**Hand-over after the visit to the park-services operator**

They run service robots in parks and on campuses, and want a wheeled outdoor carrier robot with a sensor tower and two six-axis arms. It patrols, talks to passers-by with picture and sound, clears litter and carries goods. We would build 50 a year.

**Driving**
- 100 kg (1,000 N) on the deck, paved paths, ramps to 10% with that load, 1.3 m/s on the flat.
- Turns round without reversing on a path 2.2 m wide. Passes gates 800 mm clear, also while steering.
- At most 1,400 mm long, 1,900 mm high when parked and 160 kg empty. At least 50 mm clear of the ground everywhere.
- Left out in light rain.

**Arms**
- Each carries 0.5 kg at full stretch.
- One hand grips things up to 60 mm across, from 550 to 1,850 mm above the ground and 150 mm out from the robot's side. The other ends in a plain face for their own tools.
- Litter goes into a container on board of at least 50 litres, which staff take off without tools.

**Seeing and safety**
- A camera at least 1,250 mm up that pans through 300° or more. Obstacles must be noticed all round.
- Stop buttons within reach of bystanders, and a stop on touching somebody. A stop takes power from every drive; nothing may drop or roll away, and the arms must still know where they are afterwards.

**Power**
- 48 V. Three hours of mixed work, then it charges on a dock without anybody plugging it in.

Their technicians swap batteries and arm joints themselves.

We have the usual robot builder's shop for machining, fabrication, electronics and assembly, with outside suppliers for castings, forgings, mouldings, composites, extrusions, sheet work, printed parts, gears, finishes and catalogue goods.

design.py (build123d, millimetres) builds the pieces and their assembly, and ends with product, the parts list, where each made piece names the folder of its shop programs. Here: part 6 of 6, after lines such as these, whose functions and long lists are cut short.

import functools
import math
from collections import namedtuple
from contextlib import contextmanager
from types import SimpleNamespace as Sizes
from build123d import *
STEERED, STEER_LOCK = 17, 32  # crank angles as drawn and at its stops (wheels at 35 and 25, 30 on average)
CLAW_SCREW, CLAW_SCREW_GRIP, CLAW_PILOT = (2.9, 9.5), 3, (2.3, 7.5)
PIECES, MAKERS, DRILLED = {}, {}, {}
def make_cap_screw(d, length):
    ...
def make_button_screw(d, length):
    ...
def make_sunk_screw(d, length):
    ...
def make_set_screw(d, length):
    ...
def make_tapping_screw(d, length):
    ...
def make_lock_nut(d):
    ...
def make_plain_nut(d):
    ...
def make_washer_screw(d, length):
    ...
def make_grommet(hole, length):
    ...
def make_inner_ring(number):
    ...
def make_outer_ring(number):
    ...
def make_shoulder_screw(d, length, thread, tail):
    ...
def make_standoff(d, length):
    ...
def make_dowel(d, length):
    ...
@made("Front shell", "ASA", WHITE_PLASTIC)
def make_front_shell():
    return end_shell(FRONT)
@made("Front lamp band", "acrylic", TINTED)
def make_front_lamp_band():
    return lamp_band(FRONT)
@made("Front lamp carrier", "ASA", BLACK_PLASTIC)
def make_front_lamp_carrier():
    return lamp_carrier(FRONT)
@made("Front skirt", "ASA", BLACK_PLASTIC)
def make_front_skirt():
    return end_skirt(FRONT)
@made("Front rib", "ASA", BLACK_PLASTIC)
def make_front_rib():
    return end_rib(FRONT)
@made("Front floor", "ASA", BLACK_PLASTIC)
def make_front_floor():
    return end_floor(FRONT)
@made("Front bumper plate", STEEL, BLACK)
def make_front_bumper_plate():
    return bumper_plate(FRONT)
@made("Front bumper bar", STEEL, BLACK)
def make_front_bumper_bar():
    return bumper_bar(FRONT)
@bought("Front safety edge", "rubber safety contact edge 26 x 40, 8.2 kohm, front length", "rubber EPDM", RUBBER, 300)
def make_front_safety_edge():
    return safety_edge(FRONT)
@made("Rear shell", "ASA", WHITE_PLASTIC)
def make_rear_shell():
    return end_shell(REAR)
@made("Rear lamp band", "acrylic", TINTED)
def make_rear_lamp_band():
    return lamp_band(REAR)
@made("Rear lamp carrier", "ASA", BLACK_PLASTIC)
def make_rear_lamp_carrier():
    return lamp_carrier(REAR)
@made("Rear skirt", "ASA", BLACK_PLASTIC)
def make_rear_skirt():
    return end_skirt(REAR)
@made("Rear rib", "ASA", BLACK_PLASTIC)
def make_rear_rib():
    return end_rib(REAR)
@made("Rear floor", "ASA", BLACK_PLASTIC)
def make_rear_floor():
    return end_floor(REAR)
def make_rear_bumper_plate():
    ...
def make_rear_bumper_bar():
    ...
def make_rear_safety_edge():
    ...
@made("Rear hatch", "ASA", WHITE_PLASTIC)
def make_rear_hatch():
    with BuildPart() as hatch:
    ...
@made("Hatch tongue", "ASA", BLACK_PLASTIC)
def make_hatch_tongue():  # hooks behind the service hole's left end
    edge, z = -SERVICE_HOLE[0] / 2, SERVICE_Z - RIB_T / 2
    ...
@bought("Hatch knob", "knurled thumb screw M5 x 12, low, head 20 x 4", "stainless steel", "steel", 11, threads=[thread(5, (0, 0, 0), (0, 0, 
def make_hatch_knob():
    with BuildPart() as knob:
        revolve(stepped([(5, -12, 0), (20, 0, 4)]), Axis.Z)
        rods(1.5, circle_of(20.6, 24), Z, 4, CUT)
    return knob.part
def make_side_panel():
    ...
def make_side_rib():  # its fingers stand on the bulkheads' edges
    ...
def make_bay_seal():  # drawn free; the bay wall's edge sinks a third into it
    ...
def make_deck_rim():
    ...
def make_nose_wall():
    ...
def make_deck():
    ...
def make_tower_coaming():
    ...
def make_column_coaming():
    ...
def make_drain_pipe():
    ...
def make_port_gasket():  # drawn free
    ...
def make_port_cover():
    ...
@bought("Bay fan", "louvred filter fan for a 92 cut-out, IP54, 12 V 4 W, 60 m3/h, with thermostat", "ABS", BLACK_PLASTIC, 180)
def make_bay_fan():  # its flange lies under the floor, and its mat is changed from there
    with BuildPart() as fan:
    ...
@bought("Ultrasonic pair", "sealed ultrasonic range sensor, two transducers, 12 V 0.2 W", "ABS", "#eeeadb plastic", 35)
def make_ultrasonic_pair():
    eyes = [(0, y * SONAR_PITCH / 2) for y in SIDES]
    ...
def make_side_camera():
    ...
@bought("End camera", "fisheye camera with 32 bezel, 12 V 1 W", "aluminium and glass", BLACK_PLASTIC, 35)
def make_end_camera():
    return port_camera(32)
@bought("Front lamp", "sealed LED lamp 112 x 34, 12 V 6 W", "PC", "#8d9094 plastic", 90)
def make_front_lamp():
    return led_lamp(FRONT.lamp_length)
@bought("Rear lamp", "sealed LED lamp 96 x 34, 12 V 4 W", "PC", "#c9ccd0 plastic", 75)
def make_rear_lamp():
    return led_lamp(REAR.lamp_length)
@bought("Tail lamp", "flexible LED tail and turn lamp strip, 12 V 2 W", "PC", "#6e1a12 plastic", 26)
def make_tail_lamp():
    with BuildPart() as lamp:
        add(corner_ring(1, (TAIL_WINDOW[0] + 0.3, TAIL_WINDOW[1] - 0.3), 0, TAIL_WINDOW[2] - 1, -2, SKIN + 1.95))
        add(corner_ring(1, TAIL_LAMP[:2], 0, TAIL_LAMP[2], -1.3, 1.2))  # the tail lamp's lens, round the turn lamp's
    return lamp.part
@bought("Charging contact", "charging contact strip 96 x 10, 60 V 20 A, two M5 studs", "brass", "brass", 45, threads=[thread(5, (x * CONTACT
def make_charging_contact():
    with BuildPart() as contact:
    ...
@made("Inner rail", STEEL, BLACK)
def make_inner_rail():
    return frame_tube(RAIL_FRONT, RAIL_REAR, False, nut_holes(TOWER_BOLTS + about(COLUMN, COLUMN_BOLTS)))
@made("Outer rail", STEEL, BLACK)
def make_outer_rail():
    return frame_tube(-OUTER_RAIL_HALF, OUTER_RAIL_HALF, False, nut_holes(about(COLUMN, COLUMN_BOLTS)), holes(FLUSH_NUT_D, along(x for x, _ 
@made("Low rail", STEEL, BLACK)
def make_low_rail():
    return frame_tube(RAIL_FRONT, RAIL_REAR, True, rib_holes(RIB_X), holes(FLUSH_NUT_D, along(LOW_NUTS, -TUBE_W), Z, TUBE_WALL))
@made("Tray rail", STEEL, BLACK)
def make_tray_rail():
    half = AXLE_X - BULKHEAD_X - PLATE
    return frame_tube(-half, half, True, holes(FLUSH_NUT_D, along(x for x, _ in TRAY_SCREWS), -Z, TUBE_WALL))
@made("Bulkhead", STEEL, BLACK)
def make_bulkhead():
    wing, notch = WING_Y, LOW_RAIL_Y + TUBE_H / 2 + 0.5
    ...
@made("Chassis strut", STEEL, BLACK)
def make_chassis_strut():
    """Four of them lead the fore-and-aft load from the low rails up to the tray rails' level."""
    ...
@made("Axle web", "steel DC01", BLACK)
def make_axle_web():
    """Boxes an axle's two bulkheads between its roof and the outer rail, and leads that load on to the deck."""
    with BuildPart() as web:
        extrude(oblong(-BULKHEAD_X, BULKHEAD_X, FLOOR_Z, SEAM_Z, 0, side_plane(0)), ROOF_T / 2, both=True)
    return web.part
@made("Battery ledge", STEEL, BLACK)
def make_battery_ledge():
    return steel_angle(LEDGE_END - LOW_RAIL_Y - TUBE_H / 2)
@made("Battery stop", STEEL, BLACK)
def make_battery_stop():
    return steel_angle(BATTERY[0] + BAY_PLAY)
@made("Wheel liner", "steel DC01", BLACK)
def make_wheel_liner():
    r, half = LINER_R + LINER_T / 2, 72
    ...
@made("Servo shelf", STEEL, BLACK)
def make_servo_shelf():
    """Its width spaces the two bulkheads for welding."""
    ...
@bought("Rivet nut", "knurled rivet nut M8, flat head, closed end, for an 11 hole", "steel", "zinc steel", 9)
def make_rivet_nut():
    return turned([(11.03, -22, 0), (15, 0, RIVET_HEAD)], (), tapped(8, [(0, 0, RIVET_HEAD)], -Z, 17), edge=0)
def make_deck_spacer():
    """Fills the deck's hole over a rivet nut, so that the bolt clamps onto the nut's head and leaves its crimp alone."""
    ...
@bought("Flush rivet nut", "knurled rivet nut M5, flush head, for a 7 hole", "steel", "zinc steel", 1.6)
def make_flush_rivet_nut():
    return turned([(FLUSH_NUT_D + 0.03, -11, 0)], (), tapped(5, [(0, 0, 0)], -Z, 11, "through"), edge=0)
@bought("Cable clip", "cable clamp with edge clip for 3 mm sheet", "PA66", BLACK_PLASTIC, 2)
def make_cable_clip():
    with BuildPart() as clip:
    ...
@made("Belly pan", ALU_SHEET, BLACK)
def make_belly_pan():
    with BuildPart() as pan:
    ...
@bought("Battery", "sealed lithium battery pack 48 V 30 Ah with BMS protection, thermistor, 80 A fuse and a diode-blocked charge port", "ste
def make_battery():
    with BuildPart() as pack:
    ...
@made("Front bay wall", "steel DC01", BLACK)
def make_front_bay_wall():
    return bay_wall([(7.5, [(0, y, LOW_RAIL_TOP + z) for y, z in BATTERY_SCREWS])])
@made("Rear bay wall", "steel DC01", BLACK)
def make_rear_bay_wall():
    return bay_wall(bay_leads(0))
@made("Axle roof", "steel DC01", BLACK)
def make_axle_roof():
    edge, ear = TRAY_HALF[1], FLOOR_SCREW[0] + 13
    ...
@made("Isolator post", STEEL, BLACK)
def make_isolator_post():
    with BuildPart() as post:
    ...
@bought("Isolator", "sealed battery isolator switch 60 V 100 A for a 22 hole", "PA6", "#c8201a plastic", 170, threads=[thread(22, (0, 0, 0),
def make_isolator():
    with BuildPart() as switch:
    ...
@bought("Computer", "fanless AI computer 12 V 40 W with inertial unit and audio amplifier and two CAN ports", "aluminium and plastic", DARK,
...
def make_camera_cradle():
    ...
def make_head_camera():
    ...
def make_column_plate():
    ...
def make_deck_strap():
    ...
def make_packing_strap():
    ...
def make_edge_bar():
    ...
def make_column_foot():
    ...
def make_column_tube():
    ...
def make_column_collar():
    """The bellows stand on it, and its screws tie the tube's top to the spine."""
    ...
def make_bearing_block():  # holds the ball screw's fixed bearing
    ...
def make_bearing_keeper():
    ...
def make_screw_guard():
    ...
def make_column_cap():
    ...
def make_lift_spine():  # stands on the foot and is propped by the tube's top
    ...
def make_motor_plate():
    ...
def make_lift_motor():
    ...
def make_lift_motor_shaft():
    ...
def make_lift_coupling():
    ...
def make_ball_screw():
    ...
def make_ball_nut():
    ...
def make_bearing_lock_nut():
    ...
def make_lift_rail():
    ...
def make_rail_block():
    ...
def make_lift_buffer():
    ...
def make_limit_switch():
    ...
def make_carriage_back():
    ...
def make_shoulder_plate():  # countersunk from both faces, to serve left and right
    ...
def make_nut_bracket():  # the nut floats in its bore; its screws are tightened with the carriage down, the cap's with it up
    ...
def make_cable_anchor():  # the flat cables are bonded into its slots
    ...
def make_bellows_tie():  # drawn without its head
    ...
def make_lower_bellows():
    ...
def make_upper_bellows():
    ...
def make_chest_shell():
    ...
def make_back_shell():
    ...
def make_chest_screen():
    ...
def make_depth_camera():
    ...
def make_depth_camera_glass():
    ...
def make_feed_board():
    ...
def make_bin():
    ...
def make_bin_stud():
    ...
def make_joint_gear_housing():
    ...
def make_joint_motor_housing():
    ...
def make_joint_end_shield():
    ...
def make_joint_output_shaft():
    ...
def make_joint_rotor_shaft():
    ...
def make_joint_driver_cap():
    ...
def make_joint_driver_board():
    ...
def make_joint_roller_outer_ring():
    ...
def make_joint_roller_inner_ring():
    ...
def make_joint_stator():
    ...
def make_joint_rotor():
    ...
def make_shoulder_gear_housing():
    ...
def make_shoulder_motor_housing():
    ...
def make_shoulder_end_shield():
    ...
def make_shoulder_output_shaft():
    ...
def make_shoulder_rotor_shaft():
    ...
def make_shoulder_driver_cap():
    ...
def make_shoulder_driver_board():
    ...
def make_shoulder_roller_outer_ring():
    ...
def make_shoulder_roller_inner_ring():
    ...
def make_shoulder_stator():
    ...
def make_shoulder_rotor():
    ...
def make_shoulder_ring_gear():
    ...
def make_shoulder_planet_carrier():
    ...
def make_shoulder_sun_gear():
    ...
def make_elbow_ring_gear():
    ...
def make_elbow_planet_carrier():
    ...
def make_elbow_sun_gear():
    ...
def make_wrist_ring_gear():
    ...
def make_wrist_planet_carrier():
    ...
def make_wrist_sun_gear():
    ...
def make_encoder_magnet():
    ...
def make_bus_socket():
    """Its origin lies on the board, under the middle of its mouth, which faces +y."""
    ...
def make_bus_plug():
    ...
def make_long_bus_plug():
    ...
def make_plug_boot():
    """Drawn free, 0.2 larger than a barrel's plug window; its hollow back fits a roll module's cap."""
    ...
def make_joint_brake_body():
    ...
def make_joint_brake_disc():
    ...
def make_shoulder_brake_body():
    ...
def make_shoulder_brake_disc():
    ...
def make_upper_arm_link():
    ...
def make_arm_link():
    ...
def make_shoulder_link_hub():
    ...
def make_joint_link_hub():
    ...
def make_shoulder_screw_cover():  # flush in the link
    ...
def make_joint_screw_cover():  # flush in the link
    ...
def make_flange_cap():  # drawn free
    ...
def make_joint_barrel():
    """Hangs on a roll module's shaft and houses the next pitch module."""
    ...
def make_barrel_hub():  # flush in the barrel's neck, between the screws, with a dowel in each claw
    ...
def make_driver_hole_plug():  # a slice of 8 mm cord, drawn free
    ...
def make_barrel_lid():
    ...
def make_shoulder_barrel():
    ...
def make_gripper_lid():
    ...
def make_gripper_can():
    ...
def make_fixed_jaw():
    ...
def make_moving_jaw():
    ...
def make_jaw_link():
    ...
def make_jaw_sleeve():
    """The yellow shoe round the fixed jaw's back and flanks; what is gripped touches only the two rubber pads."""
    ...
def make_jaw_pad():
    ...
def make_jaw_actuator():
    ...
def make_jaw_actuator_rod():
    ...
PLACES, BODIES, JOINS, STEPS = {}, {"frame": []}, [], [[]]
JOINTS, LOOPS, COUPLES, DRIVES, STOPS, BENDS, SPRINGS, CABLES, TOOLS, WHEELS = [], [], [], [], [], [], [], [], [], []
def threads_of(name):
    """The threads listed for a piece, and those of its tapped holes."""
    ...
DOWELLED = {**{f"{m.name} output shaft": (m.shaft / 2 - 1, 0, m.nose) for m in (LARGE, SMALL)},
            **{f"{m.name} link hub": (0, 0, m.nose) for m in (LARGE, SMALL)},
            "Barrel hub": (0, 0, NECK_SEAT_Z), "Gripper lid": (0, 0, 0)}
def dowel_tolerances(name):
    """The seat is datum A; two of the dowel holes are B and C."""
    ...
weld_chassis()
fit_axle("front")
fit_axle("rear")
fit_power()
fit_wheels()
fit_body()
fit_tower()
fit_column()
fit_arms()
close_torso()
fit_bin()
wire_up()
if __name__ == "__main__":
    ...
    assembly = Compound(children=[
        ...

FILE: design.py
        *[place * make_lock_nut(5) for place in PLACES["Lock nut M5"]],  # Lock nut M5
        *[place * make_rear_bumper_plate() for place in PLACES["Rear bumper plate"]],  # Rear bumper plate
        *[place * make_rear_bumper_bar() for place in PLACES["Rear bumper bar"]],  # Rear bumper bar
        *[place * make_rear_safety_edge() for place in PLACES["Rear safety edge"]],  # Rear safety edge
        *[place * make_side_panel() for place in PLACES["Side panel"]],  # Side panel
        *[place * make_side_rib() for place in PLACES["Side rib"]],  # Side rib
        *[place * make_bay_seal() for place in PLACES["Bay seal"]],  # Bay seal
        *[place * make_side_camera() for place in PLACES["Side camera"]],  # Side camera
        *[place * make_deck() for place in PLACES["Deck"]],  # Deck
        *[place * make_tower_coaming() for place in PLACES["Tower coaming"]],  # Tower coaming
        *[place * make_column_coaming() for place in PLACES["Column coaming"]],  # Column coaming
        *[place * make_drain_pipe() for place in PLACES["Drain pipe"]],  # Drain pipe
        *[place * make_stop_button() for place in PLACES["Stop button"]],  # Stop button
        *[place * make_deck_spacer() for place in PLACES["Deck spacer"]],  # Deck spacer
        *[place * make_nose_wall() for place in PLACES["Nose wall"]],  # Nose wall
        *[place * make_deck_rim() for place in PLACES["Deck rim"]],  # Deck rim
        *[place * make_port_gasket() for place in PLACES["Port gasket"]],  # Port gasket
        *[place * make_port_cover() for place in PLACES["Port cover"]],  # Port cover
        *[place * make_sunk_screw(3, 8) for place in PLACES["Sunk screw M3x8"]],  # Sunk screw M3x8
        *[place * make_tower_foot() for place in PLACES["Tower foot"]],  # Tower foot
        *[place * make_tower_side() for place in PLACES["Tower side"]],  # Tower side
        *[place * make_lidar_shelf() for place in PLACES["Lidar shelf"]],  # Lidar shelf
        *[place * make_lip_shelf() for place in PLACES["Lip shelf"]],  # Lip shelf
        *[place * make_notch_cheek() for place in PLACES["Notch cheek"]],  # Notch cheek
        *[place * make_tower_brace() for place in PLACES["Tower brace"]],  # Tower brace
        *[place * make_screen_plate() for place in PLACES["Screen plate"]],  # Screen plate
        *[place * make_neck_plate() for place in PLACES["Neck plate"]],  # Neck plate
        *[place * make_cap_screw(8, 20) for place in PLACES["Cap screw M8x20"]],  # Cap screw M8x20
        *[place * make_lidar() for place in PLACES["Lidar"]],  # Lidar
        *[place * make_lidar_window() for place in PLACES["Lidar window"]],  # Lidar window
        *[place * make_tower_front() for place in PLACES["Tower front"]],  # Tower front
        *[place * make_screen_bezel() for place in PLACES["Screen bezel"]],  # Screen bezel
        *[place * make_sensor_plinth() for place in PLACES["Sensor plinth"]],  # Sensor plinth
        *[place * make_sensor_window() for place in PLACES["Sensor window"]],  # Sensor window
        *[place * make_tower_screen() for place in PLACES["Tower screen"]],  # Tower screen
        *[place * make_cap_screw(4, 10) for place in PLACES["Cap screw M4x10"]],  # Cap screw M4x10
        *[place * make_tower_cap() for place in PLACES["Tower cap"]],  # Tower cap
        *[place * make_neck_trim() for place in PLACES["Neck trim"]],  # Neck trim
        *[place * make_tapping_screw(4.2, 16) for place in PLACES["Tapping screw 4.2x16"]],  # Tapping screw 4.2x16
        *[place * make_neck() for place in PLACES["Neck"]],  # Neck
        *[place * make_head_bowl() for place in PLACES["Head bowl"]],  # Head bowl
        *[place * make_gimbal_base() for place in PLACES["Gimbal base"]],  # Gimbal base
        *[place * make_gimbal_servo() for place in PLACES["Gimbal servo"]],  # Gimbal servo
        *[place * make_gimbal_servo_output() for place in PLACES["Gimbal servo output"]],  # Gimbal servo output
        *[place * make_cap_screw(5, 16) for place in PLACES["Cap screw M5x16"]],  # Cap screw M5x16
        *[place * make_gimbal_yoke() for place in PLACES["Gimbal yoke"]],  # Gimbal yoke
        *[place * make_button_screw(3, 8) for place in PLACES["Button screw M3x8"]],  # Button screw M3x8
        *[place * make_camera_cradle() for place in PLACES["Camera cradle"]],  # Camera cradle
        *[place * make_head_camera() for place in PLACES["Head camera"]],  # Head camera
        *[place * make_head_floor() for place in PLACES["Head floor"]],  # Head floor
        *[place * make_standoff(3, 35) for place in PLACES["Standoff M3x35"]],  # Standoff M3x35
        *[place * make_plain_nut(3) for place in PLACES["Nut M3"]],  # Nut M3
        *[place * make_dome_half() for place in PLACES["Dome half"]],  # Dome half
        *[place * make_speaker() for place in PLACES["Speaker"]],  # Speaker
        *[place * make_cap_screw(3, 6) for place in PLACES["Cap screw M3x6"]],  # Cap screw M3x6
        *[place * make_fan() for place in PLACES["Fan"]],  # Fan
        *[place * make_tower_cover() for place in PLACES["Tower cover"]],  # Tower cover
        *[place * make_button_screw(4, 6) for place in PLACES["Button screw M4x6"]],  # Button screw M4x6
        *[place * make_deck_strap() for place in PLACES["Deck strap"]],  # Deck strap
        *[place * make_packing_strap() for place in PLACES["Packing strap"]],  # Packing strap
        *[place * make_column_foot() for place in PLACES["Column foot"]],  # Column foot
        *[place * make_column_tube() for place in PLACES["Column tube"]],  # Column tube
        *[place * make_column_plate() for place in PLACES["Column plate"]],  # Column plate
        *[place * make_button_screw(6, 20) for place in PLACES["Button screw M6x20"]],  # Button screw M6x20
        *[place * make_cap_screw(4, 12) for place in PLACES["Cap screw M4x12"]],  # Cap screw M4x12
        *[place * make_edge_bar() for place in PLACES["Edge bar"]],  # Edge bar
        *[place * make_button_screw(4, 16) for place in PLACES["Button screw M4x16"]],  # Button screw M4x16
        *[place * make_cap_screw(6, 6) for place in PLACES["Cap screw M6x6"]],  # Cap screw M6x6
        *[place * make_column_collar() for place in PLACES["Column collar"]],  # Column collar
        *[place * make_lower_bellows() for place in PLACES["Lower bellows"]],  # Lower bellows
        *[place * make_lift_spine() for place in PLACES["Lift spine"]],  # Lift spine
        *[place * make_grommet(14, 12) for place in PLACES["Grommet 14x12"]],  # Grommet 14x12
        *[place * make_grommet(6, 5) for place in PLACES["Grommet 6x5"]],  # Grommet 6x5
        *[place * make_lift_rail() for place in PLACES["Lift rail"]],  # Lift rail
        *[place * make_rail_block() for place in PLACES["Rail block"]],  # Rail block
        *[place * make_cap_screw(3, 12) for place in PLACES["Cap screw M3x12"]],  # Cap screw M3x12
        *[place * make_lift_buffer() for place in PLACES["Lift buffer"]],  # Lift buffer
        *[place * make_limit_switch() for place in PLACES["Limit switch"]],  # Limit switch
        *[place * make_bearing_block() for place in PLACES["Bearing block"]],  # Bearing block
        *[place * make_outer_ring("3001") for place in PLACES["Bearing 3001 outer ring"]],  # Bearing 3001 outer ring
        *[place * make_inner_ring("3001") for place in PLACES["Bearing 3001 inner ring"]],  # Bearing 3001 inner ring
        *[place * make_bearing_keeper() for place in PLACES["Bearing keeper"]],  # Bearing keeper
        *[place * make_screw_guard() for place in PLACES["Screw guard"]],  # Screw guard
        *[place * make_button_screw(4, 10) for place in PLACES["Button screw M4x10"]],  # Button screw M4x10
        *[place * make_ball_screw() for place in PLACES["Ball screw"]],  # Ball screw
        *[place * make_ball_nut() for place in PLACES["Ball nut"]],  # Ball nut
        *[place * make_bearing_lock_nut() for place in PLACES["Bearing lock nut"]],  # Bearing lock nut
        *[place * make_nut_bracket() for place in PLACES["Nut bracket"]],  # Nut bracket
        *[place * make_cap_screw(5, 20) for place in PLACES["Cap screw M5x20"]],  # Cap screw M5x20
        *[place * make_sunk_screw(5, 25) for place in PLACES["Sunk screw M5x25"]],  # Sunk screw M5x25
        *[place * make_lift_coupling() for place in PLACES["Lift coupling"]],  # Lift coupling
        *[place * make_motor_plate() for place in PLACES["Motor plate"]],  # Motor plate
        *[place * make_lift_motor() for place in PLACES["Lift motor"]],  # Lift motor
        *[place * make_lift_motor_shaft() for place in PLACES["Lift motor shaft"]],  # Lift motor shaft
        *[place * make_cap_screw(3, 16) for place in PLACES["Cap screw M3x16"]],  # Cap screw M3x16
        *[place * make_set_screw(4, 8) for place in PLACES["Set screw M4x8"]],  # Set screw M4x8
        *[place * make_upper_bellows() for place in PLACES["Upper bellows"]],  # Upper bellows
        *[place * make_outer_ring("6000") for place in PLACES["Bearing 6000 outer ring"]],  # Bearing 6000 outer ring
        *[place * make_inner_ring("6000") for place in PLACES["Bearing 6000 inner ring"]],  # Bearing 6000 inner ring
        *[place * make_column_cap() for place in PLACES["Column cap"]],  # Column cap
        *[place * make_cap_screw(6, 30) for place in PLACES["Cap screw M6x30"]],  # Cap screw M6x30
        *[place * make_bellows_tie() for place in PLACES["Bellows tie"]],  # Bellows tie
        *[place * make_carriage_back() for place in PLACES["Carriage back"]],  # Carriage back
        *[place * make_washer_screw(3, 12) for place in PLACES["Washer screw M3x12"]],  # Washer screw M3x12
        *[place * make_shoulder_plate() for place in PLACES["Shoulder plate"]],  # Shoulder plate
        *[place * make_plain_nut(5) for place in PLACES["Nut M5"]],  # Nut M5
        *[place * make_cap_screw(4, 16) for place in PLACES["Cap screw M4x16"]],  # Cap screw M4x16
        *[place * make_sunk_screw(5, 16) for place in PLACES["Sunk screw M5x16"]],  # Sunk screw M5x16
        *[place * make_cable_anchor() for place in PLACES["Cable anchor"]],  # Cable anchor
        *[place * make_washer_screw(4, 20) for place in PLACES["Washer screw M4x20"]],  # Washer screw M4x20
        *[place * make_feed_board() for place in PLACES["Feed board"]],  # Feed board
        *[place * make_bus_socket() for place in PLACES["Bus socket"]],  # Bus socket
        *[place * make_bus_plug() for place in PLACES["Bus plug"]],  # Bus plug
        *[place * make_button_screw(6, 40) for place in PLACES["Button screw M6x40"]],  # Button screw M6x40
        *[place * make_sunk_screw(4, 12) for place in PLACES["Sunk screw M4x12"]],  # Sunk screw M4x12
        *[place * make_cap_screw(8, 30) for place in PLACES["Cap screw M8x30"]],  # Cap screw M8x30
        *[place * make_shoulder_barrel() for place in PLACES["Shoulder barrel"]],  # Shoulder barrel
        *[place * make_shoulder_gear_housing() for place in PLACES["Shoulder gear housing"]],  # Shoulder gear housing
        *[place * make_shoulder_roller_outer_ring() for place in PLACES["Shoulder roller bearing outer ring"]],  # Shoulder roller bearing outer ring
        *[place * make_shoulder_roller_inner_ring() for place in PLACES["Shoulder roller bearing inner ring"]],  # Shoulder roller bearing inner ring
        *[place * make_shoulder_output_shaft() for place in PLACES["Shoulder output shaft"]],  # Shoulder output shaft
        *[place * make_dowel(6, 18) for place in PLACES["Dowel 6x18"]],  # Dowel 6x18
        *[place * make_shoulder_ring_gear() for place in PLACES["Shoulder ring gear"]],  # Shoulder ring gear
        *[place * make_shoulder_planet_carrier() for place in PLACES["Shoulder planet carrier"]],  # Shoulder planet carrier
        *[place * make_shoulder_sun_gear() for place in PLACES["Shoulder sun gear"]],  # Shoulder sun gear
        *[place * make_set_screw(6, 8) for place in PLACES["Set screw M6x8"]],  # Set screw M6x8
        *[place * make_shoulder_motor_housing() for place in PLACES["Shoulder motor housing"]],  # Shoulder motor housing
        *[place * make_shoulder_stator() for place in PLACES["Shoulder stator"]],  # Shoulder stator
        *[place * make_outer_ring("688") for place in PLACES["Bearing 688 outer ring"]],  # Bearing 688 outer ring
        *[place * make_inner_ring("688") for place in PLACES["Bearing 688 inner ring"]],  # Bearing 688 inner ring
        *[place * make_shoulder_rotor_shaft() for place in PLACES["Shoulder rotor shaft"]],  # Shoulder rotor shaft
        *[place * make_shoulder_rotor() for place in PLACES["Shoulder rotor"]],  # Shoulder rotor
        *[place * make_shoulder_end_shield() for place in PLACES["Shoulder end shield"]],  # Shoulder end shield
        *[place * make_grommet(7, 7) for place in PLACES["Grommet 7x7"]],  # Grommet 7x7
        *[place * make_cap_screw(2.5, 40) for place in PLACES["Cap screw M2.5x40"]],  # Cap screw M2.5x40
        *[place * make_shoulder_brake_body() for place in PLACES["Shoulder brake body"]],  # Shoulder brake body
        *[place * make_shoulder_brake_disc() for place in PLACES["Shoulder brake disc"]],  # Shoulder brake disc
        *[place * make_cap_screw(3, 20) for place in PLACES["Cap screw M3x20"]],  # Cap screw M3x20
        *[place * make_standoff(2.5, 25) for place in PLACES["Standoff M2.5x25"]],  # Standoff M2.5x25
        *[place * make_encoder_magnet() for place in PLACES["Encoder magnet"]],  # Encoder magnet
        *[place * make_shoulder_driver_board() for place in PLACES["Shoulder driver board"]],  # Shoulder driver board
        *[place * make_shoulder_driver_cap() for place in PLACES["Shoulder driver cap"]],  # Shoulder driver cap
        *[place * make_cap_screw(2.5, 14) for place in PLACES["Cap screw M2.5x14"]],  # Cap screw M2.5x14
        *[place * make_long_bus_plug() for place in PLACES["Long bus plug"]],  # Long bus plug
        *[place * make_plug_boot() for place in PLACES["Plug boot"]],  # Plug boot
        *[place * make_upper_arm_link() for place in PLACES["Upper arm link"]],  # Upper arm link
        *[place * make_shoulder_link_hub() for place in PLACES["Shoulder link hub"]],  # Shoulder link hub
        *[place * make_tapping_screw(*CLAW_SCREW) for place in PLACES["Tapping screw 2.9x9.5"]],  # Tapping screw 2.9x9.5
        *[place * make_joint_gear_housing() for place in PLACES["Joint gear housing"]],  # Joint gear housing
        *[place * make_joint_roller_outer_ring() for place in PLACES["Joint roller bearing outer ring"]],  # Joint roller bearing outer ring
        *[place * make_joint_roller_inner_ring() for place in PLACES["Joint roller bearing inner ring"]],  # Joint roller bearing inner ring
        *[place * make_joint_output_shaft() for place in PLACES["Joint output shaft"]],  # Joint output shaft
        *[place * make_dowel(4, 16) for place in PLACES["Dowel 4x16"]],  # Dowel 4x16
        *[place * make_elbow_ring_gear() for place in PLACES["Elbow ring gear"]],  # Elbow ring gear
        *[place * make_elbow_planet_carrier() for place in PLACES["Elbow planet carrier"]],  # Elbow planet carrier
        *[place * make_elbow_sun_gear() for place in PLACES["Elbow sun gear"]],  # Elbow sun gear
        *[place * make_joint_motor_housing() for place in PLACES["Joint motor housing"]],  # Joint motor housing
        *[place * make_joint_stator() for place in PLACES["Joint stator"]],  # Joint stator
        *[place * make_outer_ring("685") for place in PLACES["Bearing 685 outer ring"]],  # Bearing 685 outer ring
        *[place * make_inner_ring("685") for place in PLACES["Bearing 685 inner ring"]],  # Bearing 685 inner ring
        *[place * make_joint_rotor_shaft() for place in PLACES["Joint rotor shaft"]],  # Joint rotor shaft
        *[place * make_joint_rotor() for place in PLACES["Joint rotor"]],  # Joint rotor
        *[place * make_joint_end_shield() for place in PLACES["Joint end shield"]],  # Joint end shield
        *[place * make_grommet(4, 3) for place in PLACES["Grommet 4x3"]],  # Grommet 4x3
        *[place * make_cap_screw(2.5, 30) for place in PLACES["Cap screw M2.5x30"]],  # Cap screw M2.5x30
        *[place * make_joint_brake_body() for place in PLACES["Joint brake body"]],  # Joint brake body
        *[place * make_joint_brake_disc() for place in PLACES["Joint brake disc"]],  # Joint brake disc
        *[place * make_cap_screw(2, 8) for place in PLACES["Cap screw M2x8"]],  # Cap screw M2x8
        *[place * make_standoff(2, 10) for place in PLACES["Standoff M2x10"]],  # Standoff M2x10
        *[place * make_joint_driver_board() for place in PLACES["Joint driver board"]],  # Joint driver board
        *[place * make_joint_driver_cap() for place in PLACES["Joint driver cap"]],  # Joint driver cap
        *[place * make_cap_screw(3, 10) for place in PLACES["Cap screw M3x10"]],  # Cap screw M3x10
        *[place * make_joint_barrel() for place in PLACES["Joint barrel"]],  # Joint barrel
        *[place * make_barrel_hub() for place in PLACES["Barrel hub"]],  # Barrel hub
        *[place * make_washer_screw(3, 16) for place in PLACES["Washer screw M3x16"]],  # Washer screw M3x16
        *[place * make_driver_hole_plug() for place in PLACES["Driver hole plug"]],  # Driver hole plug
        *[place * make_barrel_lid() for place in PLACES["Barrel lid"]],  # Barrel lid
        *[place * make_arm_link() for place in PLACES["Arm link"]],  # Arm link
        *[place * make_joint_link_hub() for place in PLACES["Joint link hub"]],  # Joint link hub
        *[place * make_wrist_ring_gear() for place in PLACES["Wrist ring gear"]],  # Wrist ring gear
        *[place * make_wrist_planet_carrier() for place in PLACES["Wrist planet carrier"]],  # Wrist planet carrier
        *[place * make_wrist_sun_gear() for place in PLACES["Wrist sun gear"]],  # Wrist sun gear
        *[place * make_gripper_lid() for place in PLACES["Gripper lid"]],  # Gripper lid
        *[place * make_cap_screw(3, 14) for place in PLACES["Cap screw M3x14"]],  # Cap screw M3x14
        *[place * make_gripper_can() for place in PLACES["Gripper can"]],  # Gripper can
        *[place * make_fixed_jaw() for place in PLACES["Fixed jaw"]],  # Fixed jaw
        *[place * make_jaw_sleeve() for place in PLACES["Jaw sleeve"]],  # Jaw sleeve
        *[place * make_jaw_pad() for place in PLACES["Jaw pad"]],  # Jaw pad
        *[place * make_jaw_actuator() for place in PLACES["Jaw actuator"]],  # Jaw actuator
        *[place * make_jaw_actuator_rod() for place in PLACES["Jaw actuator rod"]],  # Jaw actuator rod
        *[place * make_button_screw(3, 10) for place in PLACES["Button screw M3x10"]],  # Button screw M3x10
        *[place * make_moving_jaw() for place in PLACES["Moving jaw"]],  # Moving jaw
        *[place * make_shoulder_screw(4, 5, 3, 4) for place in PLACES["Shoulder screw 4x5"]],  # Shoulder screw 4x5
        *[place * make_jaw_link() for place in PLACES["Jaw link"]],  # Jaw link
        *[place * make_shoulder_screw(4, 3, 3, 4) for place in PLACES["Shoulder screw 4x3"]],  # Shoulder screw 4x3
        *[place * make_joint_screw_cover() for place in PLACES["Joint screw cover"]],  # Joint screw cover
        *[place * make_washer_screw(4, 14) for place in PLACES["Washer screw M4x14"]],  # Washer screw M4x14
        *[place * make_shoulder_screw_cover() for place in PLACES["Shoulder screw cover"]],  # Shoulder screw cover
        *[place * make_flange_cap() for place in PLACES["Flange cap"]],  # Flange cap
        *[place * make_back_shell() for place in PLACES["Back shell"]],  # Back shell
        *[place * make_chest_shell() for place in PLACES["Chest shell"]],  # Chest shell
        *[place * make_chest_screen() for place in PLACES["Chest screen"]],  # Chest screen
        *[place * make_button_screw(3, 6) for place in PLACES["Button screw M3x6"]],  # Button screw M3x6

        *[place * make_depth_camera() for place in PLACES["Depth camera"]],  # Depth camera
        *[place * make_depth_camera_glass() for place in PLACES["Depth camera glass"]],  # Depth camera glass
        *[place * make_cap_screw(3, 8) for place in PLACES["Cap screw M3x8"]],  # Cap screw M3x8
        *[place * make_tapping_screw(3.5, 16) for place in PLACES["Tapping screw 3.5x16"]],  # Tapping screw 3.5x16
        *[place * make_bin_stud() for place in PLACES["Bin stud"]],  # Bin stud
        *[place * make_bin() for place in PLACES["Bin"]],  # Bin
        *[place * make_grommet(10, 3) for place in PLACES["Grommet 10x3"]],  # Grommet 10x3
    ])
    product = {
        "name": "Outdoor carrier robot with lift column and two arms",
        "yearly": 50,

        "pieces": {name: {**PIECES[name], **({"threads": threads_of(name)} if "bought" in PIECES[name] and threads_of(name) else {})} for name in PLACES},
        "bodies": BODIES,
        "joins": JOINS,
        "joints": JOINTS,
        "loops": LOOPS,
        "couples": COUPLES,
        "stops": STOPS,
        "bends": BENDS,
        "springs": SPRINGS,
        "drives": DRIVES,
        "tools": TOOLS,
        "order": STEPS[0],
        "tolerances": {name: dowel_tolerances(name) for name in DOWELLED},
        # Rails: 48 V: battery (charged through the rear contacts, which are dead off the dock), isolator behind the rear hatch, then the fuse block:
        #          60 A to the contactors, 7.5 A to the logic converter.
        #        48 V switched: two contactors in series, the second with a precharge path, to the wheel driver (2 x 30 A) and the arm converter.
        #        24 V, 40 A: arm converter to the terminal block, fused at 10 A for each steering servo and the lift motor, 15 A for each arm, 2 A for the head.
        #        12 V, 15 A: logic converter to the base board's 18 A inlet, fused there for computer, router, safety relay, lamps, sonars and fans.
        #        12 V standby, 3 A: base board, terminal block, flat cables, feed board; no stop cuts it.
        # Hub motors, their encoders and brakes: the wheel driver, one 8 mm cable each. Steering servos, head servos and lift motor (with its brake,
        #   encoder and two limit switches): drivers of their own, 24 V and CAN from the terminal block.
        # Arms: one flat cable each (2 x 1.5 mm2 and three signal cores) to the feed board. With every joint at peak torque and full speed an arm takes 15 A;
        #   its bridges pass 19 A at most, its plugs 20. Each joint's driver board runs its motor, lifts its brake and reads its encoder. 24 V, standby and CAN
        #   loop on from plug to plug, and end in the gripper or, on the left, in a terminating plug. The encoders sit on the rotors: their turns are counted
        #   on standby through every stop, and stored once the brakes, which sit on the same shafts, are on.
        # Chest computer: standby and an Ethernet pair to the main computer, through the feed board; its depth camera hangs on its USB port.
        #   Other cameras, tower screen and speakers: the computer. Lidar: the router. Lamps, sonars and fans: the base board.
        # Three stop buttons and both contact edges: the safety relay. Each of its channels drops one contactor and reads that one's mirror contact before
        #   a reset; a third output is the wheel driver's torque-off line. All drives lose power; wheels, lift and all twelve arm joints are braked.
        "cables": CABLES,
        "rolls": {"along": [-1, 0, 0], "wheels": WHEELS},
        "carries": [{"on": ["Deck-1"], "newtons": 1000}],
        "spec": {"grams": 125000, "volts": 48},
        "show": [
            {"move": {"front steering": STEERED, "rear steering": -STEERED}, "seconds": 0.5},
            {"move": {"roll": 500, "head pan": 80, "head tilt": 30}, "seconds": 1},
            {"move": {"right shoulder": 30, "right arm roll": 20, "right elbow": 25, "right forearm roll": 70, "right wrist": -20, "right tool roll": 50, "gripper": 9,
                      "left shoulder": -35, "left arm roll": -45, "left elbow": -30, "left forearm roll": -20, "left wrist": -35, "left tool roll": 90}, "seconds": 1},
            {"move": {"lift": -200}, "seconds": 1},
            {"move": {"gripper": 2}, "seconds": 0.4},
            {"move": {"lift": 180, "right elbow": 80, "left elbow": -80}, "seconds": 1.4},
            {"move": {"right shoulder": -70, "right arm roll": 8, "right elbow": 110, "right wrist": 0, "left shoulder": 0, "left arm roll": -25, "head pan": 150}, "seconds": 1},
            {"move": {"right elbow": 55, "right tool roll": 140}, "seconds": 0.6},
            {"move": {"gripper": 9}, "seconds": 0.4},
        ],
    }
